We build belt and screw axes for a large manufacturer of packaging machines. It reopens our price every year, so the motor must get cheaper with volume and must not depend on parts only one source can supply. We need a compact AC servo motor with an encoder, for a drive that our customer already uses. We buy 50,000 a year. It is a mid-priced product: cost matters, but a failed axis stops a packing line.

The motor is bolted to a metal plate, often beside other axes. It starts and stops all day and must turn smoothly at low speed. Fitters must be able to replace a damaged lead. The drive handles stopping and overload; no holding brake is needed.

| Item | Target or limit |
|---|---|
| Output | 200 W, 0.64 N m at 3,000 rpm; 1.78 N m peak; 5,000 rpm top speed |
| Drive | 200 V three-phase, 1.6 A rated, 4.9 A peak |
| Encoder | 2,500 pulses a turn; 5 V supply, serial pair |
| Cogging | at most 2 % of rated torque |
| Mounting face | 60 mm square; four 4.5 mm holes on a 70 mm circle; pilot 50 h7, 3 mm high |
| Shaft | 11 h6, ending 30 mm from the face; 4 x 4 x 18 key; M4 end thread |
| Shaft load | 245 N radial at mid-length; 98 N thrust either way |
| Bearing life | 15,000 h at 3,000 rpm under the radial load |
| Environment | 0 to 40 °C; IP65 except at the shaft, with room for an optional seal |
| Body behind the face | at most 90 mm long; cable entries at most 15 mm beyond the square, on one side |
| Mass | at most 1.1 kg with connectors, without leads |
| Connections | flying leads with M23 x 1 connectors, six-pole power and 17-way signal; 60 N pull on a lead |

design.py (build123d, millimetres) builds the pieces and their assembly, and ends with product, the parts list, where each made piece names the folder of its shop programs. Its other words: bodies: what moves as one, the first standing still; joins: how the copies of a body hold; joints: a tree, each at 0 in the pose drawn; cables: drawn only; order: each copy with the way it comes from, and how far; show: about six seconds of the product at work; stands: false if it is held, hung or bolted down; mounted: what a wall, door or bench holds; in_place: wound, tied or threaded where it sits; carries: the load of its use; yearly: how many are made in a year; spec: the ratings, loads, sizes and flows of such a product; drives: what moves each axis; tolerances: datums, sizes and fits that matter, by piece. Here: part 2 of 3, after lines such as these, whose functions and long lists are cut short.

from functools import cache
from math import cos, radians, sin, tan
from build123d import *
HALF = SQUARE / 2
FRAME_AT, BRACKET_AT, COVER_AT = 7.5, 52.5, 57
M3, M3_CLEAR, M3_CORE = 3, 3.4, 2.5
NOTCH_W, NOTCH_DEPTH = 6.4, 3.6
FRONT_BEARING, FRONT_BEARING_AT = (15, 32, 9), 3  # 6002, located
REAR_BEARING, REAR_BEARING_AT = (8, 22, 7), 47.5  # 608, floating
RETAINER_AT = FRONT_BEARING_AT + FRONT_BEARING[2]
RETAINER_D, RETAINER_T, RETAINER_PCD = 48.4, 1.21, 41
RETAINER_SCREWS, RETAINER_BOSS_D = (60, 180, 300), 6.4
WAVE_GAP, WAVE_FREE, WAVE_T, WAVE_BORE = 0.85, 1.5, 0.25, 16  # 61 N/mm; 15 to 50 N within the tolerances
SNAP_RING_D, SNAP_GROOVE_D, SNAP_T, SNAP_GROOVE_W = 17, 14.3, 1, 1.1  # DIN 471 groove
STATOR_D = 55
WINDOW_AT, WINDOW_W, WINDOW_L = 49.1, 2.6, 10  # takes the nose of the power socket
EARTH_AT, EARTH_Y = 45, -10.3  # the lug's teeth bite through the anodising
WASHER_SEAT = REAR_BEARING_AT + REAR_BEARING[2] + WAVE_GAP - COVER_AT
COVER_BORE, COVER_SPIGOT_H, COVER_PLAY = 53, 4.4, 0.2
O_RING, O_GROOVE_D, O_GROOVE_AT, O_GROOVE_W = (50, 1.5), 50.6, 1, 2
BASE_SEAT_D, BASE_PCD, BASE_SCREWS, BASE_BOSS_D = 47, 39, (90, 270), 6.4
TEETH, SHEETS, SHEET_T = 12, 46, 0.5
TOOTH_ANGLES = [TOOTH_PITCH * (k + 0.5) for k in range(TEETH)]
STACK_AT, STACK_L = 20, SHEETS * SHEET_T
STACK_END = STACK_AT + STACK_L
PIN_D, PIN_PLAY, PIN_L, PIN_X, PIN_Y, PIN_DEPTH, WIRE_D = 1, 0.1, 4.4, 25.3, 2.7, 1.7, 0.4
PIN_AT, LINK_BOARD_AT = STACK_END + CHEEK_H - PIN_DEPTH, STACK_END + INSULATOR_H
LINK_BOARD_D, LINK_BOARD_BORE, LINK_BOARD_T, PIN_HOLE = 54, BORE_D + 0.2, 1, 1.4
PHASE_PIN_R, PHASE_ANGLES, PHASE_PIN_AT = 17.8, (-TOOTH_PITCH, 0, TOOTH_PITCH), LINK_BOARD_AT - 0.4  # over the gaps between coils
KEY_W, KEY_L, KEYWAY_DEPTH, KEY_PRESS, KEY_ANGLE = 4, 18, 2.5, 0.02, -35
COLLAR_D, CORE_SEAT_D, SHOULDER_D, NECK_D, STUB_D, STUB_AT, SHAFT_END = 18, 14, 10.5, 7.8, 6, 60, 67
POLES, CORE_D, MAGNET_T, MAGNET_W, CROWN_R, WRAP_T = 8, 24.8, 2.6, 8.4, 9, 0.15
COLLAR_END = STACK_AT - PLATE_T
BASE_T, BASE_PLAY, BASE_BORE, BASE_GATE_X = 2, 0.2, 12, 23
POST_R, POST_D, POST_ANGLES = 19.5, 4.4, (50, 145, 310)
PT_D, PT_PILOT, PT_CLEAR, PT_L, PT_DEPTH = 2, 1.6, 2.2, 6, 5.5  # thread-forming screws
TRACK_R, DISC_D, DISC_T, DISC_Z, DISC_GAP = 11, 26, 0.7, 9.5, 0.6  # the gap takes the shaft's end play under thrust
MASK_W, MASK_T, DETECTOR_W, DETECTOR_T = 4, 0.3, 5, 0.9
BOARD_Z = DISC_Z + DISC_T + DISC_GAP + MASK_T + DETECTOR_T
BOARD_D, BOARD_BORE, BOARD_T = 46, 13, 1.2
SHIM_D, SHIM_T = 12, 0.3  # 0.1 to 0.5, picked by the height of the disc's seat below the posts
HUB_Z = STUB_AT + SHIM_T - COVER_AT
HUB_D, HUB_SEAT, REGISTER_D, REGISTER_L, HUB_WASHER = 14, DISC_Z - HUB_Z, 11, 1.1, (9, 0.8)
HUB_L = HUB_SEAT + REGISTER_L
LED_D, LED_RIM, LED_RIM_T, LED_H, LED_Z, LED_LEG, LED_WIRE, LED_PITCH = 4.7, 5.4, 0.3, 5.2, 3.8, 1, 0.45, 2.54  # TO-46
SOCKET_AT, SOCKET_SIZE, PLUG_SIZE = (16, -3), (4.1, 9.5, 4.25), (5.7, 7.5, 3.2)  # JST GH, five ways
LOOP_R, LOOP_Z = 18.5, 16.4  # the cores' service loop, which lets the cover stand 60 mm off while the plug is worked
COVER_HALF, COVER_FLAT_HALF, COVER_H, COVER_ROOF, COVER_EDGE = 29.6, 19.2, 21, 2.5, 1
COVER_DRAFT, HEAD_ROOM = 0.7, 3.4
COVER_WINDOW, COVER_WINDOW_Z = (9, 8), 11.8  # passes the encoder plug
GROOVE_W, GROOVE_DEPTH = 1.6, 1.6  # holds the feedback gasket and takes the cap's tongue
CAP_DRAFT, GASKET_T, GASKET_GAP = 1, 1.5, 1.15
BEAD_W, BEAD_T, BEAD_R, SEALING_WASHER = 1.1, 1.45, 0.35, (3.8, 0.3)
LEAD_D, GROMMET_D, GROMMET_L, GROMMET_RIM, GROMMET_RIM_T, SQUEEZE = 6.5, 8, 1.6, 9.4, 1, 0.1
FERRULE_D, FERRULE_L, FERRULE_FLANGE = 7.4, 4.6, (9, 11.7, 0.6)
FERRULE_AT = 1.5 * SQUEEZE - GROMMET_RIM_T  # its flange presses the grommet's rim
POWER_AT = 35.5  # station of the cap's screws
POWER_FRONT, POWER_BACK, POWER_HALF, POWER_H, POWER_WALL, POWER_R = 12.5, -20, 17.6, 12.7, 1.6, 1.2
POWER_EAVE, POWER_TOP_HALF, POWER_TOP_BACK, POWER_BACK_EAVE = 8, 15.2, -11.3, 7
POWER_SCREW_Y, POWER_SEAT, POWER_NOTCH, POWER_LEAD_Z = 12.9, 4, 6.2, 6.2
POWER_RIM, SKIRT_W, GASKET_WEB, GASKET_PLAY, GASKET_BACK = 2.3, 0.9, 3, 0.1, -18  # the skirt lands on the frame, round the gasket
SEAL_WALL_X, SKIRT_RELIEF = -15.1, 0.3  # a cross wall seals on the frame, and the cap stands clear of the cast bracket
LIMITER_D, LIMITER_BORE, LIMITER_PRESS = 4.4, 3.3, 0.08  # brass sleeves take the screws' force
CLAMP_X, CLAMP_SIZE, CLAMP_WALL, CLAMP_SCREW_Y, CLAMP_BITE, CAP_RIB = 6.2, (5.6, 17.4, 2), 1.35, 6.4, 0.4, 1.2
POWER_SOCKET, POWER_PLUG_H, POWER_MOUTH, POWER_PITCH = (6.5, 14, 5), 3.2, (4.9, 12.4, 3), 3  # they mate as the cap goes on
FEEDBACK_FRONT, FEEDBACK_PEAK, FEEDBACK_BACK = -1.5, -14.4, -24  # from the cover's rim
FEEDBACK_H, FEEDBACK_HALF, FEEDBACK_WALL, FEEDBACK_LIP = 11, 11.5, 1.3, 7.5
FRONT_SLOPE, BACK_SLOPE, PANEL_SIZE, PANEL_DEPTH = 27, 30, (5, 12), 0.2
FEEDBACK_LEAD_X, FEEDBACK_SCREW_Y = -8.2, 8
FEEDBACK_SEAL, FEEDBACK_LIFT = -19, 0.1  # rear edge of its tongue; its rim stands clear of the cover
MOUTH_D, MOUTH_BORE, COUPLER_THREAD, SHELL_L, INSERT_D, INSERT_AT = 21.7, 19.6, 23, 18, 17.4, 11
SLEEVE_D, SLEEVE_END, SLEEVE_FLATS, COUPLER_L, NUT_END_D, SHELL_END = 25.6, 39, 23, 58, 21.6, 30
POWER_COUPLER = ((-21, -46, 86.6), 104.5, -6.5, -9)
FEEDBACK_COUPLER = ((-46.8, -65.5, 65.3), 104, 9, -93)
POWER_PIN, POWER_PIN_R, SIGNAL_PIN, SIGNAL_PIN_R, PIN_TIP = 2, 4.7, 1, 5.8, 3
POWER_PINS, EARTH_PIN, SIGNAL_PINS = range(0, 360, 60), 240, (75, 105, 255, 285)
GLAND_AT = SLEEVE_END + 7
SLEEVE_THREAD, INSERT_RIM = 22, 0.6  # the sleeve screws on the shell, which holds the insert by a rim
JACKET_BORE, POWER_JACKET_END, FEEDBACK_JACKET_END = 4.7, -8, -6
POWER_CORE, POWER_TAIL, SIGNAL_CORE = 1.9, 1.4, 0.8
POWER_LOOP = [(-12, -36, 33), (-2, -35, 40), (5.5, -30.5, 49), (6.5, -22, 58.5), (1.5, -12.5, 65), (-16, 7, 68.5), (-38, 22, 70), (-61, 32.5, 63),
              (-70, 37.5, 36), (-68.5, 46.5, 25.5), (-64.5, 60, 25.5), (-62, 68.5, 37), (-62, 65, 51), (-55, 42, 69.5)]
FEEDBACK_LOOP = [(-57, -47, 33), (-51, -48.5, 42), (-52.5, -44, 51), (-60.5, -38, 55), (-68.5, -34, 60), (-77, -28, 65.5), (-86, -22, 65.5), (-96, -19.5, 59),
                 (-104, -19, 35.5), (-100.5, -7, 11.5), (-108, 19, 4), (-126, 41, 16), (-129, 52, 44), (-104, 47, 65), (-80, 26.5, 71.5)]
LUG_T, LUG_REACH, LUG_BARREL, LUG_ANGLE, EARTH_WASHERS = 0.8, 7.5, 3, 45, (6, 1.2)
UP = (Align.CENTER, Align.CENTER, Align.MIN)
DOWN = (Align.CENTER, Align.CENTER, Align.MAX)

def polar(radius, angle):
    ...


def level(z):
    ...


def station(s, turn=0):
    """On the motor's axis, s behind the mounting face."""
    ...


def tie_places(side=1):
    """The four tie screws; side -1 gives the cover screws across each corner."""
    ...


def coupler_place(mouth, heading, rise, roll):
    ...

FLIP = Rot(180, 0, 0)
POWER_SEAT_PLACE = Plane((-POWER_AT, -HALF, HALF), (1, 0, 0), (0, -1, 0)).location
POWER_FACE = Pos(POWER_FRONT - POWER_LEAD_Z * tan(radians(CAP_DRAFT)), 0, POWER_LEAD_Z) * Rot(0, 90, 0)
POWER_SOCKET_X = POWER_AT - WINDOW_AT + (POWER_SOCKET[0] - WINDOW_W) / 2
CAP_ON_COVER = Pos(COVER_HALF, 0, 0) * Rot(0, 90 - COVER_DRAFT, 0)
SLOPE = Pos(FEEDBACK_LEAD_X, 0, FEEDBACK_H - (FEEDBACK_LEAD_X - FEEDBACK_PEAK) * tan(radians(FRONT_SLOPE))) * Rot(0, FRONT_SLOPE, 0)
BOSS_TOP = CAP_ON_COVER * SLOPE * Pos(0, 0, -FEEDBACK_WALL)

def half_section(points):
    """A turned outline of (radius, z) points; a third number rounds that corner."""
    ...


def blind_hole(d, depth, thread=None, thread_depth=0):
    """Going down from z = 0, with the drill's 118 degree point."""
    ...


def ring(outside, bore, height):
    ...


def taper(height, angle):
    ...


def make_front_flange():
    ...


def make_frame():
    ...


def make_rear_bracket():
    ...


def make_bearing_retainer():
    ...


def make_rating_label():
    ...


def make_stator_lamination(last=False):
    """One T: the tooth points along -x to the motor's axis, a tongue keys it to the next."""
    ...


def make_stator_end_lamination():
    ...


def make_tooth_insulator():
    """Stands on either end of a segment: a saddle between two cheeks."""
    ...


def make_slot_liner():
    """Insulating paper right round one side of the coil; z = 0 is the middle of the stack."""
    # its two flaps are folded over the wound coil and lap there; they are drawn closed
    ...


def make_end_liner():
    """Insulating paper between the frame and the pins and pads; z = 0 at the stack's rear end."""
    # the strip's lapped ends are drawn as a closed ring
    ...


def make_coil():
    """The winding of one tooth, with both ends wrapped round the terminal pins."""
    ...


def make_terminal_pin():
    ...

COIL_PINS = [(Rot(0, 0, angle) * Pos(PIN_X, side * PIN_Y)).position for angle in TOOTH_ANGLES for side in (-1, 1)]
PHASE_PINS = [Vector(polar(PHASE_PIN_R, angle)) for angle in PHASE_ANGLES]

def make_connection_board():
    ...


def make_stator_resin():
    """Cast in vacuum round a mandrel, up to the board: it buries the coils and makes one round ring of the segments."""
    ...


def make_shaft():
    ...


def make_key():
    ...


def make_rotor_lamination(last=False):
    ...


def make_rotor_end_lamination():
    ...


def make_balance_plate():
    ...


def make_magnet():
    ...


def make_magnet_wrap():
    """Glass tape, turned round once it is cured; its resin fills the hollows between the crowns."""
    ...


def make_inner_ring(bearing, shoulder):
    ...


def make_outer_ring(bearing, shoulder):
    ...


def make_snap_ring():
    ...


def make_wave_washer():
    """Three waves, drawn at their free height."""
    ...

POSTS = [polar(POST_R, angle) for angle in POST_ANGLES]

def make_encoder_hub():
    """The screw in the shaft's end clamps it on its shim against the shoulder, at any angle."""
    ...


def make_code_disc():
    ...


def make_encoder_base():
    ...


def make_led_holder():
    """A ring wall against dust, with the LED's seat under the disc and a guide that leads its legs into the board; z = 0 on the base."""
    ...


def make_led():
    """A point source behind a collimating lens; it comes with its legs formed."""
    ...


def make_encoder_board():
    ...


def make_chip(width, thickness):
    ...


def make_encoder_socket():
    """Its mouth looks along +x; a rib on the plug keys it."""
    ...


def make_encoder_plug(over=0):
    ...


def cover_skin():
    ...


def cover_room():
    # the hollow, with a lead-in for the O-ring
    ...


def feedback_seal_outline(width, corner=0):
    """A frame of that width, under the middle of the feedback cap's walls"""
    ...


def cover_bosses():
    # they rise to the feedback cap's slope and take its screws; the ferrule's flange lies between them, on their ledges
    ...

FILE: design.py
def make_encoder_cover(drilled=True):
    room_h = COVER_H - COVER_ROOF
    with BuildPart() as cover:
        add(cover_skin())
        extrude(CAP_ON_COVER * Pos(0, 0, -GROOVE_DEPTH) * feedback_seal_outline(GROOVE_W, 0.3), GROOVE_DEPTH + 0.2, taper=-CAP_DRAFT, mode=Mode.SUBTRACT)
        add(cover_bosses())
        add(cover_room(), mode=Mode.SUBTRACT)
        if drilled:  # no slide draws at this slant, so a jig drills the pilots
            with Locations([BOSS_TOP * Pos(0, side * FEEDBACK_SCREW_Y) for side in (1, -1)]):
                add(blind_hole(PT_PILOT, PT_DEPTH), mode=Mode.SUBTRACT)
        with BuildSketch(Plane.YZ.offset(COVER_HALF)):
            with Locations((0, COVER_WINDOW_Z)):
                RectangleRounded(*COVER_WINDOW[::-1], 1.5)
        extrude(amount=-5, taper=CAP_DRAFT, mode=Mode.SUBTRACT)
        # notches over the tie screws' heads, cored on behind them
        with BuildSketch(level(HEAD_ROOM)):
            with Locations(tie_places()):
                SlotCenterPoint((3, 0), (0, 0), NOTCH_W - 0.4)
                SlotCenterPoint((0, 3), (0, 0), NOTCH_W - 0.4)
        extrude(amount=-HEAD_ROOM, taper=-CAP_DRAFT, mode=Mode.SUBTRACT)
        with Locations([place * Pos(-0.4, -0.8, HEAD_ROOM) for place in tie_places()]):
            Cone(2, 2 - taper(room_h - HEAD_ROOM, COVER_DRAFT), room_h - HEAD_ROOM, align=UP, mode=Mode.SUBTRACT)
        with Locations(tie_places(-1)):
            Cone(M3_CLEAR / 2 + 0.1, M3_CLEAR / 2 - 0.1, COVER_H, align=UP, mode=Mode.SUBTRACT)
    return cover.part


@cache
def power_cap_body(inset=0):
    """The cap's skin, or with an inset the room inside it."""
    side = (POWER_H - POWER_EAVE) / (POWER_HALF - POWER_TOP_HALF)
    back = (POWER_H - POWER_BACK_EAVE) / (POWER_TOP_BACK - POWER_BACK)
    with BuildPart() as body:
        with BuildSketch():
            with Locations(((POWER_FRONT + POWER_BACK) / 2, 0)):
                RectangleRounded(POWER_FRONT - POWER_BACK - 2 * inset, 2 * (POWER_HALF - inset), POWER_R)
        extrude(amount=POWER_H - inset, taper=CAP_DRAFT)
        for point, normal in [((0, POWER_TOP_HALF, POWER_H), (0, side, 1)), ((0, -POWER_TOP_HALF, POWER_H), (0, -side, 1)), ((POWER_TOP_BACK, 0, POWER_H), (-back, 0, 1))]:
            split(bisect_by=Plane(point, z_dir=normal).offset(-inset), keep=Keep.BOTTOM)
        if not inset:
            fillet(body.edges().filter_by(lambda e: e.bounding_box().min.Z > POWER_H - 0.01), 0.6)
    return body.part


def power_notches(width):
    with BuildSketch() as notches:
        for side in (1, -1):
            SlotCenterPoint((0, side * (POWER_SCREW_Y + 4)), (0, side * POWER_SCREW_Y), width)
    return notches.sketch


def power_seal_outline(inset):
    """The rebate inside the cap's skirt, which passes inboard of the screws"""
    front, back, half = POWER_FRONT - SKIRT_W - inset, GASKET_BACK - GASKET_PLAY + inset, POWER_HALF - SKIRT_W - inset
    with BuildSketch() as outline:
        with Locations(((front + back) / 2, 0)):
            Rectangle(front - back, 2 * half)
        add(power_notches(LIMITER_D + 2 * (SKIRT_W + inset)), mode=Mode.SUBTRACT)
        fillet(outline.vertices().filter_by(lambda v: abs(v.Y) > half - 0.01), 0.6)
    return outline.sketch


@cache
def power_cap_room():
    """The hollow on both sides of the cross wall, less the screw towers, the lead's cradle and the plug's pocket"""
    plug_top = POWER_SOCKET[2] + POWER_PLUG_H
    with BuildPart() as room:
        with BuildSketch():
            for back, front in ((SEAL_WALL_X, POWER_FRONT - POWER_RIM), (POWER_BACK + POWER_WALL + 0.1, SEAL_WALL_X - POWER_WALL)):
                with Locations(((front + back) / 2, 0)):
                    RectangleRounded(front - back, 2 * (POWER_HALF - POWER_RIM), 0.6)
        extrude(amount=POWER_H, taper=CAP_DRAFT)
        add(power_cap_body(POWER_WALL), mode=Mode.INTERSECT)
        extrude(power_notches(POWER_NOTCH + 2 * POWER_WALL - 0.4), POWER_H, taper=-CAP_DRAFT, mode=Mode.SUBTRACT)
        with BuildSketch(level(POWER_LEAD_Z)):
            with Locations((CLAMP_X, 0)):
                with GridLocations(CLAMP_SIZE[0] - CAP_RIB - 0.4, 0, 2, 1):
                    Rectangle(CAP_RIB, 2 * CLAMP_SCREW_Y)
                with GridLocations(0, 2 * CLAMP_SCREW_Y, 1, 2):
                    RectangleRounded(CLAMP_SIZE[0] - 0.4, POST_D, 1.5)
        extrude(amount=POWER_H, taper=-CAP_DRAFT, mode=Mode.SUBTRACT)
        with Locations((CLAMP_X, 0, POWER_LEAD_Z)):
            Cylinder(LEAD_D / 2 - CLAMP_BITE, CLAMP_SIZE[0], rotation=(0, 90, 0))
        for z, spacing in ((POWER_SOCKET[2] + 0.2, POWER_SOCKET[1] + CAP_RIB + 0.2), (plug_top, POWER_SOCKET[1] / 2)):
            with BuildSketch(level(z)):
                with Locations((POWER_SOCKET_X - 0.5, 0)):
                    with GridLocations(0, spacing, 1, 2):
                        Rectangle(POWER_SOCKET[0], CAP_RIB)
            extrude(amount=POWER_H, taper=-CAP_DRAFT, mode=Mode.SUBTRACT)
        extrude(power_seal_outline(0), GASKET_GAP)
    return room.part


def make_power_cap():
    with BuildPart() as cap:
        add(power_cap_body())
        add(power_cap_room(), mode=Mode.SUBTRACT)
        with Locations((POWER_AT - BRACKET_AT + SKIRT_RELIEF, 0)):
            Box(POWER_HALF, 2 * HALF, SKIRT_RELIEF, align=(Align.MAX, Align.CENTER, Align.MIN), mode=Mode.SUBTRACT)
        extrude(Pos(0, 0, POWER_SEAT) * power_notches(POWER_NOTCH), POWER_H, taper=-CAP_DRAFT, mode=Mode.SUBTRACT)
        with GridLocations(0, 2 * POWER_SCREW_Y, 1, 2):
            Cylinder((LIMITER_D - LIMITER_PRESS) / 2, POWER_SEAT, align=UP, mode=Mode.SUBTRACT)
        with Locations([(CLAMP_X, side * CLAMP_SCREW_Y, POWER_LEAD_Z) for side in (1, -1)]):
            Cone(PT_PILOT / 2 + 0.05, PT_PILOT / 2 - 0.05, PT_DEPTH - 0.5, align=UP, mode=Mode.SUBTRACT)
        with Locations(POWER_FACE):
            Cylinder(GROMMET_D / 2, 2 * POWER_RIM + 0.4, mode=Mode.SUBTRACT)
    return cap.part


def make_cord_clamp():
    """A saddle whose rib presses the jacket between the cradle's two; it also backs the grommet's rim. z = 0 on the lead's axis"""
    length, width, ear = CLAMP_SIZE
    with BuildPart() as clamp:
        with BuildSketch(Plane.YZ):
            Circle(LEAD_D / 2 + CLAMP_WALL)
            Rectangle(width + 1, 2 * ear)
            Circle(LEAD_D / 2, mode=Mode.SUBTRACT)
        extrude(amount=length, both=True)
        with Locations(Rot(0, 90, 0) * Pos(0, 0, -CAP_RIB / 2)):
            add(ring(LEAD_D + CLAMP_WALL, LEAD_D - 2 * CLAMP_BITE, CAP_RIB))
        with BuildSketch():
            RectangleRounded(length, width, 1.5)
        extrude(amount=LEAD_D, taper=CAP_DRAFT, mode=Mode.INTERSECT)
        with GridLocations(0, 2 * CLAMP_SCREW_Y, 1, 2):
            Hole(PT_CLEAR / 2)
    return clamp.part


def make_power_gasket():
    with BuildPart() as gasket:
        with BuildSketch():
            add(power_seal_outline(GASKET_PLAY))
            add(power_seal_outline(GASKET_PLAY + GASKET_WEB), mode=Mode.SUBTRACT)
        extrude(amount=GASKET_T)
    return gasket.part


@cache
def feedback_cap_body(inset=0):
    """The gabled skin, or with an inset the room inside it."""
    with BuildPart() as body:
        with BuildSketch(level(FEEDBACK_LIFT)):
            with Locations(((FEEDBACK_FRONT + FEEDBACK_BACK) / 2, 0)):
                RectangleRounded(FEEDBACK_FRONT - FEEDBACK_BACK - 2 * inset, 2 * (FEEDBACK_HALF - inset), 0.8 - inset / 4)
        extrude(amount=FEEDBACK_H + 1, taper=CAP_DRAFT / 2)
        for slope in (FRONT_SLOPE, -BACK_SLOPE):
            split(bisect_by=Plane(Pos(FEEDBACK_PEAK, 0, FEEDBACK_H) * Rot(0, slope, 0)).offset(-inset), keep=Keep.BOTTOM)
    return body.part


def make_feedback_cap():
    back_slope = Pos(FEEDBACK_PEAK, 0, FEEDBACK_H) * Rot(0, -BACK_SLOPE, 0) * Pos((FEEDBACK_BACK - FEEDBACK_PEAK) / 2 / cos(radians(BACK_SLOPE)), 0)
    with BuildPart() as cap:
        add(feedback_cap_body())
        add(feedback_cap_body(FEEDBACK_WALL), mode=Mode.SUBTRACT)
        # the lip that laps over the cover's rear edge
        rim = cap.faces().sort_by(Axis.Z)[0] & Pos(-COVER_H - 0.3, 0) * Solid.make_box(10, 40, 2, Plane((-10, -20, 0)))
        extrude(rim, FEEDBACK_LIFT + FEEDBACK_LIP, taper=CAP_DRAFT / 2)
        # a cross wall, and the tongue that presses the gasket in its groove
        with BuildSketch(level(FEEDBACK_LIFT)):
            with Locations((FEEDBACK_SEAL + FEEDBACK_WALL / 2, 0)):
                Rectangle(FEEDBACK_WALL, 2 * FEEDBACK_HALF - FEEDBACK_WALL)
        extrude(amount=FEEDBACK_H - taper(FEEDBACK_PEAK - FEEDBACK_SEAL, BACK_SLOPE) - FEEDBACK_WALL / 2, taper=-CAP_DRAFT / 2)
        extrude(Pos(0, 0, FEEDBACK_LIFT) * feedback_seal_outline(FEEDBACK_WALL), GASKET_GAP - GROOVE_DEPTH - FEEDBACK_LIFT)
        # shallow panel in the back slope
        with BuildSketch(Plane(back_slope).offset(-PANEL_DEPTH)):
            RectangleRounded(*PANEL_SIZE, 0.5)
        extrude(amount=1, dir=(0, 0, 1), mode=Mode.SUBTRACT)
        with BuildSketch(Plane(SLOPE)):
            Circle(GROMMET_D / 2)
            with GridLocations(0, 2 * FEEDBACK_SCREW_Y, 1, 2):
                Circle(PT_CLEAR / 2)
        extrude(amount=-FEEDBACK_WALL, mode=Mode.SUBTRACT)
    return cap.part


def make_feedback_gasket():
    with BuildPart() as gasket:
        extrude(feedback_seal_outline(BEAD_W, 0.4), BEAD_T)
        fillet(gasket.edges().group_by(Axis.Z)[-1], BEAD_R)  # a bead seals under the small screws' force
    return gasket.part


def make_grommet():
    """A bush with a rim inside the cap, where the cord clamp or the ferrule backs it; z = 0 is the cap's inner face."""
    bore, neck = LEAD_D / 2 - SQUEEZE, GROMMET_D / 2 + SQUEEZE
    with BuildPart() as grommet:
        revolve(half_section([(bore, -GROMMET_RIM_T), (GROMMET_RIM / 2, -GROMMET_RIM_T), (GROMMET_RIM / 2, 0), (neck, 0),
                              (neck, GROMMET_L, 0.3), (bore, GROMMET_L)]))
    return grommet.part


# ---------------------------------------------------------------- bought parts
def make_screw(kind, d, length, washer=None):
    """The origin is under the head, or under its captive washer (diameter, thickness); the shank points to -z."""
    head_d, head_h, crown = {"cap": (5.5, 3, 0.3), "button": (5.7, 1.65, 1.4), "pan": (5.6, 2.4, 1.2), "tapping": (3.8, 1.66, 0.7)}[kind]
    tip = (0.2, 1.6) if kind == "tapping" else (d / 2 - 0.35, 0.35)
    lift = washer[1] if washer else 0
    with BuildPart() as screw:
        revolve(half_section([(0, lift - length), (tip[0], lift - length), (d / 2, lift + tip[1] - length), (d / 2, lift), (head_d / 2, lift),
                              (head_d / 2, lift + head_h, crown), (0, lift + head_h)]))
        if washer:
            Cylinder(washer[0] / 2, lift, align=UP)
        with BuildSketch(level(lift + head_h)):
            if kind in ("cap", "button"):
                RegularPolygon(1.25 if kind == "cap" else 1, 6, major_radius=False)
            else:
                Rectangle(0.55 * head_d, 0.13 * head_d)
                Rectangle(0.13 * head_d, 0.55 * head_d)
        extrude(amount=-0.6 * head_h, mode=Mode.SUBTRACT)
    return screw.part


def make_ferrule():
    """Crimped on jacket and shield; cap, ledges and bosses hold its flange against pull, push and twist. z = 0 on the flange"""
    with BuildPart() as ferrule:
        with BuildSketch():
            RectangleRounded(*FERRULE_FLANGE[:2], 0.8)
        extrude(amount=-FERRULE_FLANGE[2])
        Cylinder(FERRULE_D / 2, FERRULE_L, align=DOWN)
        Hole(LEAD_D / 2)
    return ferrule.part


def make_power_socket():
    """Stands on the frame; its nose lines the window, where the three phase tails leave it"""
    with BuildPart() as socket:
        Box(*POWER_SOCKET, align=UP)
        with BuildSketch():
            with Locations(((WINDOW_W - POWER_SOCKET[0]) / 2, 0)):
                SlotOverall(WINDOW_L - 0.1, WINDOW_W - 0.1, rotation=90)
        extrude(amount=STATOR_D / 2 - HALF + 0.1)
        with Locations((0, 0, POWER_SOCKET[2])):
            Box(POWER_MOUTH[0] - 0.04, POWER_MOUTH[1] - 0.04, POWER_MOUTH[2] + 0.2, align=DOWN, mode=Mode.SUBTRACT)
    return socket.part


def make_power_plug():
    """z = 0 on the socket's top; the four cores enter its head from +x"""
    with BuildPart() as plug:
        Box(*POWER_MOUTH, align=DOWN)
        chamfer(plug.edges().group_by(Axis.Z)[0], 0.6)
        Box(*POWER_SOCKET[:2], POWER_PLUG_H, align=UP)
    return plug.part


def make_earth_lug():
    with BuildPart() as lug:
        with BuildSketch():
            Circle(2.8)
            Rectangle(LUG_REACH - 1, LUG_BARREL - 0.6, align=(Align.MIN, Align.CENTER))
            Circle(1.6, mode=Mode.SUBTRACT)
        extrude(amount=LUG_T)
        with BuildSketch(Plane.YZ.offset(LUG_REACH)):
            with Locations((0, LUG_BARREL / 2)):
                Circle(LUG_BARREL / 2)
                Circle(0.7, mode=Mode.SUBTRACT)
        extrude(amount=-4)
    return lug.part


@cache
def insert_body():
    with BuildPart() as body:
        with Locations((0, 0, INSERT_AT)):
            Cylinder(INSERT_D / 2, SHELL_END - INSERT_AT, align=UP)
        with Locations((0, 0, SHELL_L)):
            Cylinder(INSERT_D / 2 + INSERT_RIM, 2, align=UP)
    return body.part


def make_coupler_shell():
    # the thread for the mating plug's nut is M23 x 1, drawn plain
    with BuildPart() as shell:
        revolve(half_section([
            (MOUTH_BORE / 2, 0), (MOUTH_D / 2, 0, 0.3), (MOUTH_D / 2, 3), (MOUTH_D / 2 - 0.3, 3), (MOUTH_D / 2 - 0.3, 3.8), (COUPLER_THREAD / 2 - 0.5, 3.8),
            (COUPLER_THREAD / 2 - 0.2, 4.5), (COUPLER_THREAD / 2 - 0.2, SHELL_L - 4), (MOUTH_D / 2, SHELL_L - 4), (MOUTH_D / 2, SHELL_L - 2.5),
            (COUPLER_THREAD / 2, SHELL_L - 2.5, 0.3), (COUPLER_THREAD / 2, SHELL_L), (SLEEVE_THREAD / 2, SHELL_L), (SLEEVE_THREAD / 2, SHELL_END),
            (INSERT_D / 2, SHELL_END), (INSERT_D / 2, INSERT_AT + 1), (MOUTH_BORE / 2, INSERT_AT + 1)]))
        with Locations(Pos(MOUTH_BORE / 2 + 0.5, 0) * Rot(45, 0, 0)):  # keying notch
            Box(3, 1.6, 1.6, mode=Mode.SUBTRACT)
        add(insert_body(), mode=Mode.SUBTRACT)
    return shell.part


def make_coupler_sleeve():
    """The black body and its gland nut, each with two spanner flats."""
    with BuildPart() as sleeve:
        revolve(half_section([
            (SLEEVE_THREAD / 2, SHELL_L), (SLEEVE_D / 2, SHELL_L, 0.5), (SLEEVE_D / 2, SLEEVE_END - 0.4), (SLEEVE_D / 2 - 0.5, SLEEVE_END),
            (SLEEVE_D / 2 - 0.2, SLEEVE_END + 0.4), (SLEEVE_D / 2 - 0.2, SLEEVE_END + 7, 10), (NUT_END_D / 2, COUPLER_L, 1.5), (LEAD_D / 2, COUPLER_L),
            (LEAD_D / 2, GLAND_AT), (SLEEVE_THREAD / 2, SLEEVE_END)]))
        with Locations([(0, side * (SLEEVE_FLATS / 2 + 2), SHELL_L + 1.5) for side in (1, -1)]):
            Box(SLEEVE_D, 4, SLEEVE_END - SHELL_L - 6, align=UP, mode=Mode.SUBTRACT)
        with Locations([(0, side * (SLEEVE_FLATS / 2 + 2), SLEEVE_END + 4) for side in (1, -1)]):
            Box(SLEEVE_D, 4, COUPLER_L, align=UP, mode=Mode.SUBTRACT)
    return sleeve.part


def earth_tongue():
    # from the earth pin out to the ring, which bonds the shell
    with BuildSketch(level(INSERT_AT + 0.4)) as tongue:
        with Locations(polar(POWER_PIN_R, EARTH_PIN)):
            Rectangle(INSERT_D / 2 - POWER_PIN_R + 0.3, 1.4, rotation=EARTH_PIN, align=(Align.MIN, Align.CENTER))
            Circle(POWER_PIN / 2, mode=Mode.SUBTRACT)
    return tongue.sketch


def make_earth_ring():
    with BuildPart() as earth:
        with Locations((0, 0, INSERT_AT - 4)):
            add(ring(MOUTH_BORE, INSERT_D, 5))
        extrude(earth_tongue(), 0.6)
    return earth.part


def make_power_insert():
    with BuildPart() as insert:
        add(insert_body())
        with Locations((0, 0, INSERT_AT)):
            Cylinder(1.9, 8, mode=Mode.SUBTRACT)
            with Locations([polar(POWER_PIN_R, angle) for angle in POWER_PINS]):
                Cylinder(2.1, 0.4, align=DOWN)  # a collar round each pin's well
                Cylinder(1.8, 3, mode=Mode.SUBTRACT)
                Hole(POWER_PIN / 2)
        extrude(earth_tongue(), 0.6, mode=Mode.SUBTRACT)
    return insert.part


def make_signal_insert():
    with BuildPart() as insert:
        add(insert_body())
        with Locations((0, 0, INSERT_AT)):
            with Locations((0, 0), *PolarLocations(SIGNAL_PIN_R, 12, 15), *PolarLocations(SIGNAL_PIN_R / 2, 4, 45)):
                Cylinder(0.8, 3, mode=Mode.SUBTRACT)
                Hole(SIGNAL_PIN / 2)
    return insert.part


def make_contact(d):
    with BuildPart() as contact:
        revolve(half_section([(0, PIN_TIP), (d / 2, PIN_TIP, 0.45 * d), (d / 2, SHELL_END), (0, SHELL_END)]))
    return contact.part


def way(place, point, heading):
    """A point and a direction, both given in that place, as the product has them."""
    at = (place * Pos(point)).position
    return at, ((place * Pos(point) * Pos(heading)).position - at).normalized()


def lead_path(cap, wall, jacket_end, loop, coupler):
    (start, out), (end, back) = way(cap, (0, 0, wall + 0.4), (0, 0, 1)), way(coupler, (0, 0, COUPLER_L + 0.4), (0, 0, -1))
    with BuildLine() as path:
        Line((cap * Pos(0, 0, jacket_end)).position, start)
        Spline(start, *loop, end, tangents=(out, back), tangent_scalars=(1, 1))
        Line(end, (coupler * Pos(0, 0, GLAND_AT)).position)
    return path.wire()


def make_lead(cap, wall, jacket_end, loop, coupler):
    """The jacket; its cores are among the cables."""
    path = lead_path(cap, wall, jacket_end, loop, coupler)
    with BuildPart() as lead:
        with BuildSketch(Plane(cap).offset(jacket_end)):
            Circle(LEAD_D / 2)
            Circle(JACKET_BORE / 2, mode=Mode.SUBTRACT)
        sweep(path=path)
    return lead.part


# ---------------------------------------------------------------- assembly
ENCODER = station(COVER_AT)
FEEDBACK_SEAT_PLACE = ENCODER * CAP_ON_COVER
POWER_EXIT = POWER_SEAT_PLACE * POWER_FACE * Pos(0, 0, -POWER_RIM)
FEEDBACK_EXIT = ENCODER * BOSS_TOP
EARTH = POWER_SEAT_PLACE * Pos(POWER_AT - EARTH_AT, EARTH_Y) * Rot(0, 0, LUG_ANGLE)
CORD_CLAMP = POWER_SEAT_PLACE * Pos(CLAMP_X, 0, POWER_LEAD_Z) * FLIP
POWER_SOCKET_PLACE = POWER_SEAT_PLACE * Pos(POWER_SOCKET_X, 0)
POWER_END, FEEDBACK_END = coupler_place(*POWER_COUPLER), coupler_place(*FEEDBACK_COUPLER)
POWER_LEAD = (POWER_EXIT, POWER_RIM, POWER_JACKET_END, POWER_LOOP, POWER_END)
FEEDBACK_LEAD = (FEEDBACK_EXIT, GROMMET_L, FEEDBACK_JACKET_END, FEEDBACK_LOOP, FEEDBACK_END)
SOCKET = ENCODER * Pos(*SOCKET_AT, BOARD_Z + BOARD_T) * Rot(0, 0, -90)
PLUG = SOCKET * Pos(1 - SOCKET_SIZE[0] / 2, 0, SOCKET_SIZE[2] / 2)
STACK_MIDDLE = STACK_AT + STACK_L / 2

if __name__ == "__main__":
    stator_sheet, rotor_sheet, insulator, liner = make_stator_lamination(), make_rotor_lamination(), make_tooth_insulator(), make_slot_liner()
    coil, pin, magnet, plate, grommet = make_coil(), make_terminal_pin(), make_magnet(), make_balance_plate(), make_grommet()
    tie_screw, button_screw, tapping_screw = make_screw("cap", M3, 10), make_screw("button", M3, 6), make_screw("tapping", PT_D, PT_L)
    cap_screw, cover_screw, sealing_screw = make_screw("pan", M3, 8), make_screw("pan", M3, 25), make_screw("tapping", PT_D, PT_L, SEALING_WASHER)
    stator_end_sheet, limiter = make_stator_end_lamination(), ring(LIMITER_D, LIMITER_BORE, POWER_SEAT)
    shell, sleeve, power_contact, signal_contact = make_coupler_shell(), make_coupler_sleeve(), make_contact(POWER_PIN), make_contact(SIGNAL_PIN)
    assembly = Compound(children=[
        station(FRAME_AT) * make_frame(),  # Frame-1
        station(0) * make_front_flange(),  # Front flange-1
        ENCODER * make_rear_bracket(),  # Rear bracket-1
        *[station(NOTCH_DEPTH) * place * FLIP * tie_screw for place in tie_places()],  # Tie screw, thread lock
        *[ENCODER * place * tie_screw for place in tie_places()],  # Tie screw, thread lock
        Plane((-(FRAME_AT + BRACKET_AT) / 2, HALF, HALF), (1, 0, 0), (0, 1, 0)).location * make_rating_label(),  # Rating label-1
        *[station(STACK_AT + i * SHEET_T, angle) * stator_sheet for angle in TOOTH_ANGLES for i in range(SHEETS - 1)],  # Stator lamination
        *[station(STACK_END - SHEET_T, angle) * stator_end_sheet for angle in TOOTH_ANGLES],  # Stator end lamination
        *[station(STACK_MIDDLE, angle) * end * Pos(0, 0, STACK_L / 2) * insulator for angle in TOOTH_ANGLES for end in (FLIP, Pos())],  # Tooth insulator
        *[station(STACK_MIDDLE, angle) * side * liner for angle in TOOTH_ANGLES for side in (FLIP, Pos())],  # Slot liner
        *[station(STACK_MIDDLE, angle) * coil for angle in TOOTH_ANGLES],  # Stator coil
        *[station(PIN_AT) * Pos(place) * pin for place in COIL_PINS],  # Terminal pin
        *[station(PHASE_PIN_AT) * Pos(place) * pin for place in PHASE_PINS],  # Terminal pin
        station(LINK_BOARD_AT) * make_connection_board(),  # Connection board-1
        station(STACK_MIDDLE) * make_stator_resin(),  # Stator resin-1
        station(STACK_END) * make_end_liner(),  # End liner-1
        station(0, KEY_ANGLE) * make_shaft(),  # Shaft-1
        station(0, KEY_ANGLE) * make_key(),  # Key-1
        *[station(STACK_AT + i * SHEET_T, KEY_ANGLE) * rotor_sheet for i in range(SHEETS - 1)],  # Rotor lamination
        station(STACK_END - SHEET_T, KEY_ANGLE) * make_rotor_end_lamination(),  # Rotor end lamination-1
        *[station(s, KEY_ANGLE) * plate for s in (COLLAR_END, STACK_END)],  # Balance plate
        *[station(STACK_AT, KEY_ANGLE + k * 360 / POLES) * magnet for k in range(POLES)],  # Rotor magnet
        station(STACK_AT, KEY_ANGLE) * make_magnet_wrap(),  # Rotor wrap-1
        station(FRONT_BEARING_AT) * make_inner_ring(FRONT_BEARING, 20.4),  # Front bearing inner ring-1
        station(FRONT_BEARING_AT) * make_outer_ring(FRONT_BEARING, 20.4),  # Front bearing outer ring-1
        station(REAR_BEARING_AT) * make_inner_ring(REAR_BEARING, 12.5),  # Rear bearing inner ring-1
        station(REAR_BEARING_AT) * make_outer_ring(REAR_BEARING, 12.5),  # Rear bearing outer ring-1
        station(FRONT_BEARING_AT - SNAP_T) * make_snap_ring(),  # Snap ring-1

        ENCODER * Pos(0, 0, WASHER_SEAT - WAVE_GAP / 2) * make_wave_washer(),  # Wave washer-1
        station(RETAINER_AT) * make_bearing_retainer(),  # Bearing retainer-1
        *[station(RETAINER_AT + RETAINER_T) * Pos(polar(RETAINER_PCD / 2, angle)) * button_screw for angle in RETAINER_SCREWS],  # Button screw, thread lock
        *[ENCODER * Pos(*polar(BASE_PCD / 2, angle), BASE_T) * button_screw for angle in BASE_SCREWS],  # Button screw, thread lock
        ENCODER * make_encoder_base(),  # Encoder base-1
        ENCODER * Pos(0, 0, BASE_T) * make_led_holder(),  # LED holder-1
        ENCODER * Pos(-TRACK_R, 0, LED_Z) * make_led(),  # Encoder LED-1
        station(STUB_AT) * ring(SHIM_D, STUB_D + 0.05, SHIM_T),  # Hub shim-1
        ENCODER * Pos(0, 0, HUB_Z) * make_encoder_hub(),  # Encoder hub-1
        ENCODER * Pos(0, 0, HUB_Z + HUB_L) * make_screw("button", M3, 6, HUB_WASHER),  # Hub screw, thread lock-1
        ENCODER * Pos(0, 0, DISC_Z) * make_code_disc(),  # Code disc-1
        ENCODER * Pos(0, 0, BOARD_Z) * make_encoder_board(),  # Encoder board-1
        ENCODER * Pos(-TRACK_R, 0, BOARD_Z) * make_chip(DETECTOR_W, DETECTOR_T),  # Photodetector-1
        ENCODER * Pos(-TRACK_R, 0, BOARD_Z - DETECTOR_T) * make_chip(MASK_W, MASK_T),  # Detector mask-1
        SOCKET * make_encoder_socket(),  # Encoder socket-1
        PLUG * make_encoder_plug(),  # Encoder plug-1
        *[ENCODER * Pos(*post, BOARD_Z + BOARD_T) * tapping_screw for post in POSTS],  # Tapping screw
        ENCODER * Pos(0, 0, O_GROOVE_AT + O_GROOVE_W / 2) * Torus((O_GROOVE_D + COVER_BORE) / 4, O_RING[1] / 2),  # Cover O-ring-1
        ENCODER * make_encoder_cover(),  # Encoder cover-1
        *[ENCODER * place * Pos(0, 0, COVER_H) * cover_screw for place in tie_places(-1)],  # Cover screw, thread lock
        FEEDBACK_SEAT_PLACE * Pos(0, 0, (GASKET_GAP - BEAD_T) / 2 - GROOVE_DEPTH) * make_feedback_gasket(),  # Feedback gasket-1
        FEEDBACK_SEAT_PLACE * make_feedback_cap(),  # Feedback cap-1
        *[FEEDBACK_SEAT_PLACE * SLOPE * Pos(0, side * FEEDBACK_SCREW_Y) * sealing_screw for side in (1, -1)],  # Sealing screw
        POWER_SEAT_PLACE * Pos(0, 0, (GASKET_GAP - GASKET_T) / 2) * make_power_gasket(),  # Power gasket-1
        POWER_SEAT_PLACE * make_power_cap(),  # Power cap-1
        *[POWER_SEAT_PLACE * Pos(0, side * POWER_SCREW_Y) * limiter for side in (1, -1)],  # Cap sleeve
        *[POWER_SEAT_PLACE * Pos(0, side * POWER_SCREW_Y, POWER_SEAT) * cap_screw for side in (1, -1)],  # Cap screw, thread lock
        *[place * grommet for place in (POWER_EXIT, FEEDBACK_EXIT)],  # Grommet
        FEEDBACK_EXIT * Pos(0, 0, FERRULE_AT) * make_ferrule(),  # Strain relief ferrule-1
        CORD_CLAMP * make_cord_clamp(),  # Cord clamp-1
        *[CORD_CLAMP * Pos(0, side * CLAMP_SCREW_Y, CLAMP_SIZE[2]) * tapping_screw for side in (1, -1)],  # Tapping screw
        POWER_SOCKET_PLACE * make_power_socket(),  # Power socket-1
        POWER_SOCKET_PLACE * Pos(0, 0, POWER_SOCKET[2]) * make_power_plug(),  # Power plug-1
        EARTH * make_earth_lug(),  # Earth lug-1
        EARTH * Pos(0, 0, LUG_T) * make_screw("pan", M3, 6, EARTH_WASHERS),  # Earth screw-1
        make_lead(*POWER_LEAD),  # Power lead-1
        make_lead(*FEEDBACK_LEAD),  # Feedback lead-1
        POWER_END * shell,  # Power coupler shell-1
        POWER_END * sleeve,  # Power coupler sleeve-1
        POWER_END * make_power_insert(),  # Power coupler insert-1
        POWER_END * make_earth_ring(),  # Power coupler earth ring-1
        *[POWER_END * Pos(polar(POWER_PIN_R, angle)) * power_contact for angle in POWER_PINS],  # Power coupler pin
        FEEDBACK_END * shell,  # Feedback coupler shell-1
        FEEDBACK_END * sleeve,  # Feedback coupler sleeve-1
        FEEDBACK_END * make_signal_insert(),  # Feedback coupler insert-1
        *[FEEDBACK_END * Pos(polar(SIGNAL_PIN_R, angle)) * signal_contact for angle in SIGNAL_PINS],  # Feedback coupler pin
    ])


# ---------------------------------------------------------------- wiring
def cable(d, finish, *ways):
    return {"d": d, "finish": finish, "through": [["stator", [round(v, 2) for v in at], [round(v, 3) for v in to]] for at, to in ways]}


def in_jacket(lead, x, y, pin=None, steps=36):
    """A core's way from the coupler's pin along its lead to the cap, x and y off the lead's middle."""
    path, across, ways = lead_path(*lead), way(lead[0], (0, 0, 0), (1, 0, 0))[1], []
    for k in range(steps + 1):
        at, along = path @ (k / steps), path % (k / steps)
        across = (across - along * across.dot(along)).normalized()
        ways.append((at + across * x + along.cross(across) * y, -along))
    return ([way(lead[-1], (*pin, SHELL_END), (0, 0, 1))] if pin else []) + ways[::-1]


def power_core(colour, n, pin):
    """From the coupler's pin to its way of the plug in the cap; earth has the outer way, and so the most slack."""
    x, y = [(1, -1), (-1, -1), (-1, 1), (1, 1)][n]
    return cable(POWER_CORE, colour, *in_jacket(POWER_LEAD, x * POWER_CORE / 2, y * POWER_CORE / 2, polar(POWER_PIN_R, pin)),
                 way(POWER_SOCKET_PLACE, (POWER_SOCKET[0] / 2, POWER_PITCH * (n - 1.5), POWER_SOCKET[2] + POWER_PLUG_H / 2), (-1, 0, 0)))


def phase_tail(colour, n):
    """ETFE, 600 V, 150 C: from the socket's nose to its pad and pin on the connection board."""
    y, window = (POWER_TAIL + 0.2) * (n - 1), station(WINDOW_AT + 0.1)
    return cable(POWER_TAIL, colour, way(window, (STATOR_D / 2 + 0.1, y, 0), (-1, 0, 0)), way(window, (PIN_X - 1.5, y, 0), (-1, 0, 0)),
                 way(station(LINK_BOARD_AT + LINK_BOARD_T), PHASE_PINS[n] + (PIN_D / 2, 0, POWER_TAIL / 2), (-1, 0.5 * y, 0)))


def earth_tail(colour):
    return cable(POWER_TAIL, colour, way(POWER_SOCKET_PLACE, (POWER_SOCKET[0] / 2, 1.5 * POWER_PITCH, LUG_BARREL / 2), (1, 0, 0)),
                 way(POWER_SEAT_PLACE, (-1.5, 0, LUG_BARREL / 2), (0, -1, 0)),
                 way(EARTH, (LUG_REACH, 0, LUG_BARREL / 2), (-1, 0, 0)), way(EARTH, (LUG_REACH - 3, 0, LUG_BARREL / 2), (-1, 0, 0)))


def signal_core(colour, n):
    """5 V, 0 V and the pair each have a pin; the shield's drain ends in the coupler's gland. Under the cover they go once round the board."""
    pin, off = polar(SIGNAL_PIN_R, SIGNAL_PINS[n]) if n < len(SIGNAL_PINS) else None, SIGNAL_CORE * (n - 2)
    loop = [way(ENCODER * Rot(0, 0, angle), (LOOP_R + off, 0, LOOP_Z), (0, 1, 0)) for angle in range(45, 300, 40)]
    return cable(SIGNAL_CORE, colour, *in_jacket(FEEDBACK_LEAD, 0, off, pin), way(ENCODER, (COVER_BORE / 2, off, LOOP_Z - 2.4), (-1, 0, 0.6)), *loop,
                 way(PLUG, (PLUG_SIZE[0], 1.25 * (n - 2), 0), (-1, 0, 0)))


# ---------------------------------------------------------------- product
def copies(name, first, last):
    return [f"{name}-{n}" for n in range(first, last + 1)]


def put(names, side, travel):
    return {"put": [names] if isinstance(names, str) else names, "from": [round(v, 3) for v in side], "travel": travel}


FRONT, REAR, CAP_SIDE, FRAME_SIDE = (1, 0, 0), (-1, 0, 0), (0, -1, 0), (0, 1, 0)
POWER_COLOURS = ("red plastic", "white plastic", "blue plastic", "#8fb020 plastic")
OFF_SLOPE, KEY_SIDE = way(FEEDBACK_EXIT, (0, 0, 0), (0, 0, 1))[1], way(station(0, KEY_ANGLE), (0, 0, 0), (1, 0, 0))[1]
POWER_PARTS = ["Power coupler shell-1", "Power coupler sleeve-1", "Power coupler insert-1", "Power coupler earth ring-1", *copies("Power coupler pin", 1, 6)]
FEEDBACK_PARTS = ["Feedback coupler shell-1", "Feedback coupler sleeve-1", "Feedback coupler insert-1", *copies("Feedback coupler pin", 1, 4)]
ROTOR_SHEETS, MAGNETS = [*copies("Rotor lamination", 1, SHEETS - 1), "Rotor end lamination-1"], copies("Rotor magnet", 1, POLES)
POWER_UNIT = "M23 power coupler, 6 pins, 630 V 28 A, IP67, with cable gland"
FEEDBACK_UNIT = "M23 signal coupler, 17 ways, 60 V 3 A, IP67, shielded, with cable gland"


def segment_parts(k):
    """Sheets, insulators, liners, pins and coil of one stator segment."""
    pair = lambda name: copies(name, 2 * k + 1, 2 * k + 2)
    sheets = [*copies("Stator lamination", k * (SHEETS - 1) + 1, (k + 1) * (SHEETS - 1)), f"Stator end lamination-{k + 1}"]
    return sheets, pair("Tooth insulator"), pair("Slot liner"), pair("Terminal pin"), f"Stator coil-{k + 1}"


def pack_joins(sheets):
    return [[a, b, "press"] for a, b in zip(sheets, sheets[1:])]


def pack_steps(name, sheets):
    """The die stacks and locks the sheets as it blanks them; the pack is handled as one part."""
    return {"group": name, "steps": [{"put": sheets[:1]}, *[put(sheet, REAR, 2) for sheet in sheets[1:]]]}


def segment_joins(k):
    """The resin bonds coil, paper, insulators and steel."""
    sheets, insulators, liners, pins, coil = segment_parts(k)
    return [*pack_joins(sheets),
            [insulators[0], sheets[0], "glue"], [insulators[1], sheets[-1], "glue"], *[["Stator resin-1", piece, "glue"] for piece in (coil, sheets[0], sheets[-1])],
            *[[coil, piece, "glue"] for piece in insulators + liners], *[[pin, insulators[1], "glue"] for pin in pins],
            *[[pin, piece, "solder"] for pin in pins for piece in (coil, "Connection board-1")]]


def segment_steps(k):
    sheets, insulators, liners, pins, coil = segment_parts(k)
    across = way(station(0, TOOTH_ANGLES[k]), (0, 0, 0), (0, 1, 0))[1]
    steps = [pack_steps(f"pack {k + 1}", sheets), {"put": [f"@pack {k + 1}"]}, put(insulators[0], FRONT, 4), put(insulators[1], REAR, 4),
             put(liners[0], -across, 8), put(liners[1], across, 8), put(pins, REAR, 6), {"put": [coil], "in_place": "wound"}]
    return [{"group": f"segment {k + 1}", "steps": steps}, put(f"@segment {k + 1}", REAR, 40)]


def made(folder, material, finish, **more):
    return {"folder": folder, "material": material, "finish": finish, **more}


def bought(name, material, finish, grams, **more):
    return {"bought": name, "material": material, "finish": finish, "grams": grams, **more}


def sleeve_thread(male):
    return [{"male": male, "d": SLEEVE_THREAD, "pitch": 1, "from": [0, 0, SHELL_L], "to": [0, 0, SHELL_END + (0 if male else 2)]}]


def screw_thread(d, pitch, length, washer):
    return [{"male": True, "d": d, "pitch": pitch, "from": [0, 0, 0], "to": [0, 0, round(washer[1] - length, 2)]}]


product = {
    "name": "AC servo motor with encoder, 200 W, 3000 rpm, 60 mm flange",
    "yearly": 50000,
    "pieces": {
        "Frame": made("frame", "aluminium 6063-T6", "aluminium"),
        "Front flange": made("front_flange", "aluminium A380", "aluminium"),
        "Rear bracket": made("rear_bracket", "aluminium A380", "aluminium"),
        "Bearing retainer": made("bearing_retainer", "steel DC01", "zinc steel"),
        "Rating label": made("rating_label", "PET", "light grey plastic"),
        "Stator lamination": made("stator_lamination", "electrical steel M400-50A", "steel"),
        "Stator end lamination": made("stator_end_lamination", "electrical steel M400-50A", "steel"),
        "Tooth insulator": made("tooth_insulator", "PBT-GF30 V0", "#e8e2d0 plastic"),
        "Connection board": made("connection_board", "FR4", "green plastic"),
        "Shaft": made("shaft", "steel C45", "steel"),
        "Rotor lamination": made("rotor_lamination", "electrical steel M400-50A", "steel"),
        "Rotor end lamination": made("rotor_end_lamination", "electrical steel M400-50A", "steel"),
        "Balance plate": made("balance_plate", "brass C260", "brass"),
        "Encoder hub": made("encoder_hub", "brass C360", "brass"),
        "Encoder base": made("encoder_base", "PPS-GF40", "#3a3028 plastic"),
        "LED holder": made("led_holder", "PPS-GF40", "#3a3028 plastic"),
        "Encoder board": made("encoder_board", "FR4", "green plastic"),
        "Encoder cover": made("encoder_cover", "PBT-GF30 V0", "black plastic"),
        "Power cap": made("power_cap", "PBT-GF30 V0", "black plastic"),
        "Cord clamp": made("cord_clamp", "PBT-GF30 V0", "black plastic"),
        "Feedback cap": made("feedback_cap", "PBT-GF30 V0", "black plastic"),
        "Power gasket": made("power_gasket", "rubber NBR", "black rubber"),
        "Feedback gasket": made("feedback_gasket", "rubber NBR", "black rubber"),
        "Grommet": made("grommet", "rubber NBR", "black rubber"),
        "Stator coil": bought("enamelled copper wire 0.40 mm, grade 2, class F, 80 turns wound on the tooth, 0.75 ohm", "copper", "copper", 6.1),
        "Stator resin": bought("filled epoxy casting resin, class F, 20 kV/mm", "epoxy", "#3b2f2a plastic", 11),
        "Slot liner": bought("aramid insulating paper 0.18 mm, creased wrapper, cut to length", "aramid paper", "#efe8d2 plastic", 0.09, flexible=True),
        "End liner": bought("aramid insulating paper 0.18 mm, strip 8 wide, cut to length", "aramid paper", "#efe8d2 plastic", 0.25, flexible=True),
        "Terminal pin": bought("solder pin 1 x 4.4, tinned brass", "brass", "tin", 0.03),
        "Rotor magnet": bought("NdFeB crowned arc magnet N42SH, 2.6 x 8.4 x 23, nickel plated", "NdFeB", "nickel", 3.6),
        "Rotor wrap": bought("glass banding tape with epoxy, 0.15 mm", "glass fibre", "#c9b56a plastic", 1.8),
        "Key": bought("parallel key DIN 6885 AB 4 x 4 x 18", "steel", "steel", 2.2),
        # Both bearings are ordered as 2RS C3
        "Front bearing inner ring": {"bought": "BEARING 6002", "finish": "blackened steel", "grams": 9},
        "Front bearing outer ring": {"bought": "BEARING 6002", "grams": 21},
        "Rear bearing inner ring": {"bought": "BEARING 608", "grams": 3.5},
        "Rear bearing outer ring": {"bought": "BEARING 608", "grams": 8.5},
        "Snap ring": bought("external retaining ring for a 15 mm shaft, 1 mm, without lugs", "spring steel", "blackened steel", 0.5, flexible=True),
        "Wave washer": bought("wave spring washer for a 608 bearing, 16 x 21.5 x 0.25, 40 N at 0.85 mm", "spring steel", "blackened steel", 0.3, flexible=True),
        "Code disc": bought("encoder code disc, chrome on glass, 26 x 0.7 mm, 1250 lines with index and UVW tracks", "glass", "clear", 0.75),
        "Hub shim": bought("shim ring DIN 988 6 x 12, graded 0.1 to 0.5 in steps of 0.05", "steel", "steel", 0.2),
        "Detector mask": bought("encoder reticle for 1250 lines, chrome on glass, 4 x 4", "glass", "clear", 0.01),
        "Photodetector": bought("optical encoder sensor iC-PT2613H, 1250 lines interpolated to 2500 pulses, 5 V, optoQFN 5 x 5", "silicon", "black plastic", 0.06),
        "Encoder LED": bought("collimated infrared encoder LED iC-TL85, TO-46 with lens, formed legs, 850 nm, 1.5 V 20 mA", "steel", "nickel", 0.3),
        "Encoder socket": bought("board socket JST SM05B-GHS-TB, 5 ways, 50 V 1 A", "PA6", "white plastic", 0.2),
        "Encoder plug": bought("keyed plug JST GHR-05V-S, 5 ways, 50 V 1 A", "PA6", "white plastic", 0.1),
        "Cover O-ring": {"bought": "ORING 50x1.5", "material": "rubber NBR"},
        "Power lead": bought("servo power cable 4 x 0.5 mm2, 600 V, 105 C, 6.5 mm PVC jacket", "PVC", "black rubber", 17, flexible=True),
        "Feedback lead": bought("encoder cable 2 x 2 x 0.14 mm2, shielded, 6.5 mm PVC jacket", "PVC", "black rubber", 17, flexible=True),
        "Strain relief ferrule": bought("crimp ferrule 6.5 x 7.4 x 4.6 with a 9 x 11.7 flange, tinned brass", "brass", "tin", 0.7),
        "Power socket": bought("keyed power socket, 4 ways, 300 V 7 A, 125 C, with 0.5 mm2 ETFE tails", "PA6", "white plastic", 1.5),
        "Power plug": bought("keyed power plug, 4 ways, 300 V 7 A, 125 C, crimp contacts", "PA6", "white plastic", 0.8),
        "Cap sleeve": bought("compression limiter M3, 3.3 x 4.4 x 4, knurled brass", "brass", "brass", 0.2),
        "Earth lug": bought("toothed ring terminal M3, 0.5 to 1 mm2, tinned copper", "copper", "tin", 0.3),
        "Earth screw": bought("pan head screw M3 x 6 with captive lock washer and plain washer", "steel", "zinc steel", 0.9, threads=screw_thread(M3, 0.5, 6, EARTH_WASHERS)),
        "Hub screw, thread lock": bought("button head screw M3 x 6 with captive washer 9 x 0.8", "steel", "zinc steel", 0.9, threads=screw_thread(M3, 0.5, 6, HUB_WASHER)),
        "Sealing screw": bought("pan head tapping screw 2 x 6 with captive sealing washer", "steel", "blackened steel", 0.2, threads=screw_thread(PT_D, -0.9, PT_L, SEALING_WASHER)),
        "Tie screw, thread lock": {"bought": "ISO4762 M3x10", "finish": "blackened steel"},
        "Button screw, thread lock": {"bought": "ISO7380 M3x6"},
        "Cap screw, thread lock": {"bought": "ISO7045 M3x8", "finish": "blackened steel"},
        "Cover screw, thread lock": {"bought": "ISO7045 M3x25", "finish": "blackened steel"},
        "Tapping screw": {"bought": "TAPPING 2x6", "finish": "blackened steel"},
        "Power coupler shell": bought(POWER_UNIT, "zinc", "nickel", 25, threads=sleeve_thread(True)),
        "Power coupler sleeve": bought(POWER_UNIT, "zinc", "#2e2c30 plastic", 50, threads=sleeve_thread(False)),
        "Power coupler insert": bought(POWER_UNIT, "PA6", "#163a5c plastic", 5),
        "Power coupler earth ring": bought(POWER_UNIT, "brass", "#5a5c30 paint", 2.5),
        "Power coupler pin": bought(POWER_UNIT, "brass", "gold", 0.7),
        "Feedback coupler shell": bought(FEEDBACK_UNIT, "zinc", "nickel", 25, threads=sleeve_thread(True)),
        "Feedback coupler sleeve": bought(FEEDBACK_UNIT, "zinc", "#2e2c30 plastic", 50, threads=sleeve_thread(False)),
        "Feedback coupler insert": bought(FEEDBACK_UNIT, "PA6", "black plastic", 5),
        "Feedback coupler pin": bought(FEEDBACK_UNIT, "brass", "gold", 0.2),
    },
    "bodies": {
        "stator": ["Frame-1"],
        "rotor": ["Shaft-1", "Key-1", *ROTOR_SHEETS, *copies("Balance plate", 1, 2), *MAGNETS, "Rotor wrap-1", "Front bearing inner ring-1",
                  "Rear bearing inner ring-1", "Snap ring-1", "Hub shim-1", "Encoder hub-1", "Hub screw, thread lock-1", "Code disc-1"],
    },
    # Both spigots of the frame take liquid sealant, and thread lock seals the cap screws' holes; neither is drawn
    "joins": [
        *[join for k in range(TEETH) for join in segment_joins(k)], [f"Stator lamination-{SHEETS // 2}", "Frame-1", "press"],
        *[[pin, "Connection board-1", "solder"] for pin in copies("Terminal pin", 2 * TEETH + 1, 2 * TEETH + 3)],
        ["Stator resin-1", "Connection board-1", "glue"], *pack_joins(ROTOR_SHEETS),
        *[[piece, "Shaft-1", "press"] for piece in ["Key-1", *ROTOR_SHEETS, *copies("Balance plate", 1, 2), "Front bearing inner ring-1", "Rear bearing inner ring-1"]],
        *[[magnet, piece, "glue"] for magnet in MAGNETS for piece in ("Rotor wrap-1", *copies("Balance plate", 1, 2))],
        ["Snap ring-1", "Shaft-1", "snap"], ["Code disc-1", "Encoder hub-1", "glue"], ["LED holder-1", "Encoder base-1", "glue"],
        ["Encoder LED-1", "LED holder-1", "glue"], ["Encoder LED-1", "Encoder board-1", "solder"],
        ["Photodetector-1", "Encoder board-1", "solder"], ["Detector mask-1", "Photodetector-1", "glue"],
        ["Encoder socket-1", "Encoder board-1", "solder"], ["Encoder plug-1", "Encoder socket-1", "press"], ["Rating label-1", "Frame-1", "glue"],
        ["End liner-1", "Frame-1", "glue"], ["Power socket-1", "Frame-1", "glue"], ["Power plug-1", "Power cap-1", "glue"], ["Power plug-1", "Power socket-1", "press"],
        ["Power gasket-1", "Power cap-1", "glue"], *[[sleeve, "Power cap-1", "press"] for sleeve in copies("Cap sleeve", 1, 2)],
        ["Grommet-1", "Power cap-1", "press"], ["Grommet-2", "Feedback cap-1", "press"],
        ["Power lead-1", "Grommet-1", "press"], ["Cord clamp-1", "Power lead-1", "clamp"], ["Power coupler sleeve-1", "Power lead-1", "crimp"],
        ["Feedback lead-1", "Grommet-2", "press"], ["Strain relief ferrule-1", "Feedback lead-1", "crimp"], ["Feedback coupler sleeve-1", "Feedback lead-1", "crimp"],
    ],
    "joints": [{"name": "shaft", "type": "hinge", "on": "stator", "moves": "rotor", "at": [0, 0, HALF], "axis": FRONT}],
    # With hot magnets 0.65 N m at 1.6 A and 1.87 N m at 4.9 A; speed is the top speed, 5000 rpm
    "drives": [{"joint": "shaft", "by": ["Stator coil-1", "Rotor magnet-1"], "rated": 0.64, "peak": 1.78, "speed": 5000 * 6, "brake": False}],
    # Supply, from a servo drive in its own cabinet, which also holds the fuses, the overload trip and the stop circuit:
    #   200 V three-phase, 1.6 A rated, 4.9 A peak: power coupler, power lead (4 x 0.5 mm2), plug, socket, U V W tails, connection board, 12 coils in star
    #   protective earth: power coupler, power lead, plug, socket, earth tail, lug and screw on the frame
    #   5 V, 0.15 A: feedback coupler, feedback lead, plug, encoder board, and from the detector's LED driver to the LED's legs
    #   position: detector, counter, RS-485 pair in the feedback lead, to the drive's encoder input; no brake, no fan
    "cables": [
        *[power_core(colour, n, pin) for n, (colour, pin) in enumerate(zip(POWER_COLOURS, [*POWER_PINS[:3], EARTH_PIN]))],
        *[phase_tail(colour, n) for n, colour in enumerate(POWER_COLOURS[:3])], earth_tail(POWER_COLOURS[3]),
        *[signal_core(f"{colour} plastic", n) for n, colour in enumerate(("red", "black", "blue", "white", "grey"))],
    ],
    # The couplers are opened to take the cores; each is one step here
    "order": [
        {"put": ["Frame-1"]},
        # The segments are closed round the mandrel and stay on it until the resin has cured
        {"group": "wound stator", "steps": [
            *[step for k in range(TEETH) for step in segment_steps(k)],
            put("Connection board-1", REAR, 6), put(copies("Terminal pin", 2 * TEETH + 1, 2 * TEETH + 3), REAR, 6), {"put": ["Stator resin-1"], "in_place": "poured"}]},
        put("@wound stator", REAR, 45), put("End liner-1", REAR, 12),
        # The socket's tails are soldered to the phase pins while the frame is still open and empty
        put("Power socket-1", CAP_SIDE, 12), put("Earth lug-1", CAP_SIDE, 5), put("Earth screw-1", CAP_SIDE, 10),
        {"group": "flange with its bearing", "steps": [
            {"put": ["Front flange-1"]}, put(["Front bearing inner ring-1", "Front bearing outer ring-1"], REAR, 12), put("Bearing retainer-1", REAR, 5),
            put(copies("Button screw, thread lock", 1, 3), REAR, 10)]},
        # A sleeve through the flange's throat backs the inner ring as the shaft is pressed in; the snap ring follows the same way
        {"group": "rotor in its flange", "steps": [
            {"put": ["Shaft-1"]}, put("Balance plate-1", REAR, 60), pack_steps("rotor pack", ROTOR_SHEETS), put("@rotor pack", REAR, 60),
            put(MAGNETS, REAR, 60), put("Balance plate-2", REAR, 40), {"put": ["Rotor wrap-1"], "in_place": "wound"},
            put(["Rear bearing inner ring-1", "Rear bearing outer ring-1"], REAR, 35), put("@flange with its bearing", FRONT, 50), put("Snap ring-1", FRONT, 40)]},
        put("@rotor in its flange", FRONT, 80), put(copies("Tie screw, thread lock", 1, 4), FRONT, 15),
        # The bearing bore centres the wave washer, and grease keeps it there
        {"group": "bracket with its washer", "steps": [{"put": ["Rear bracket-1"]}, put("Wave washer-1", FRONT, 12)]},
        put("@bracket with its washer", REAR, 30), put(copies("Tie screw, thread lock", 5, 8), REAR, 15),
        {"group": "power cap with its lead", "steps": [
            {"put": ["Power cap-1"]}, put(copies("Cap sleeve", 1, 2), FRAME_SIDE, 6), put("Grommet-1", FRONT, 6), {"put": ["Power lead-1"], "in_place": "threaded"},
            put("Power plug-1", FRAME_SIDE, 10), put("Cord clamp-1", FRAME_SIDE, 8), put(copies("Tapping screw", 4, 5), FRAME_SIDE, 12), put("Power gasket-1", FRAME_SIDE, 4)]},
        put("@power cap with its lead", CAP_SIDE, 15), put(copies("Cap screw, thread lock", 1, 2), CAP_SIDE, 20),
        put("Encoder base-1", REAR, 20), put(copies("Button screw, thread lock", 4, 5), REAR, 15),
        {"group": "light source", "steps": [{"put": ["LED holder-1"]}, put("Encoder LED-1", FRONT, 15)]}, put("@light source", REAR, 20),
        put("Hub shim-1", REAR, 12), put("Encoder hub-1", REAR, 15), put("Hub screw, thread lock-1", REAR, 10),
        # Direct current from U to V and W holds the rotor while a camera turns the disc's U edge over the LED. The track is then centred on
        # the turning shaft and the glue cured; the final test stores what is left of the commutation angle in the controller
        put("Code disc-1", REAR, 10),
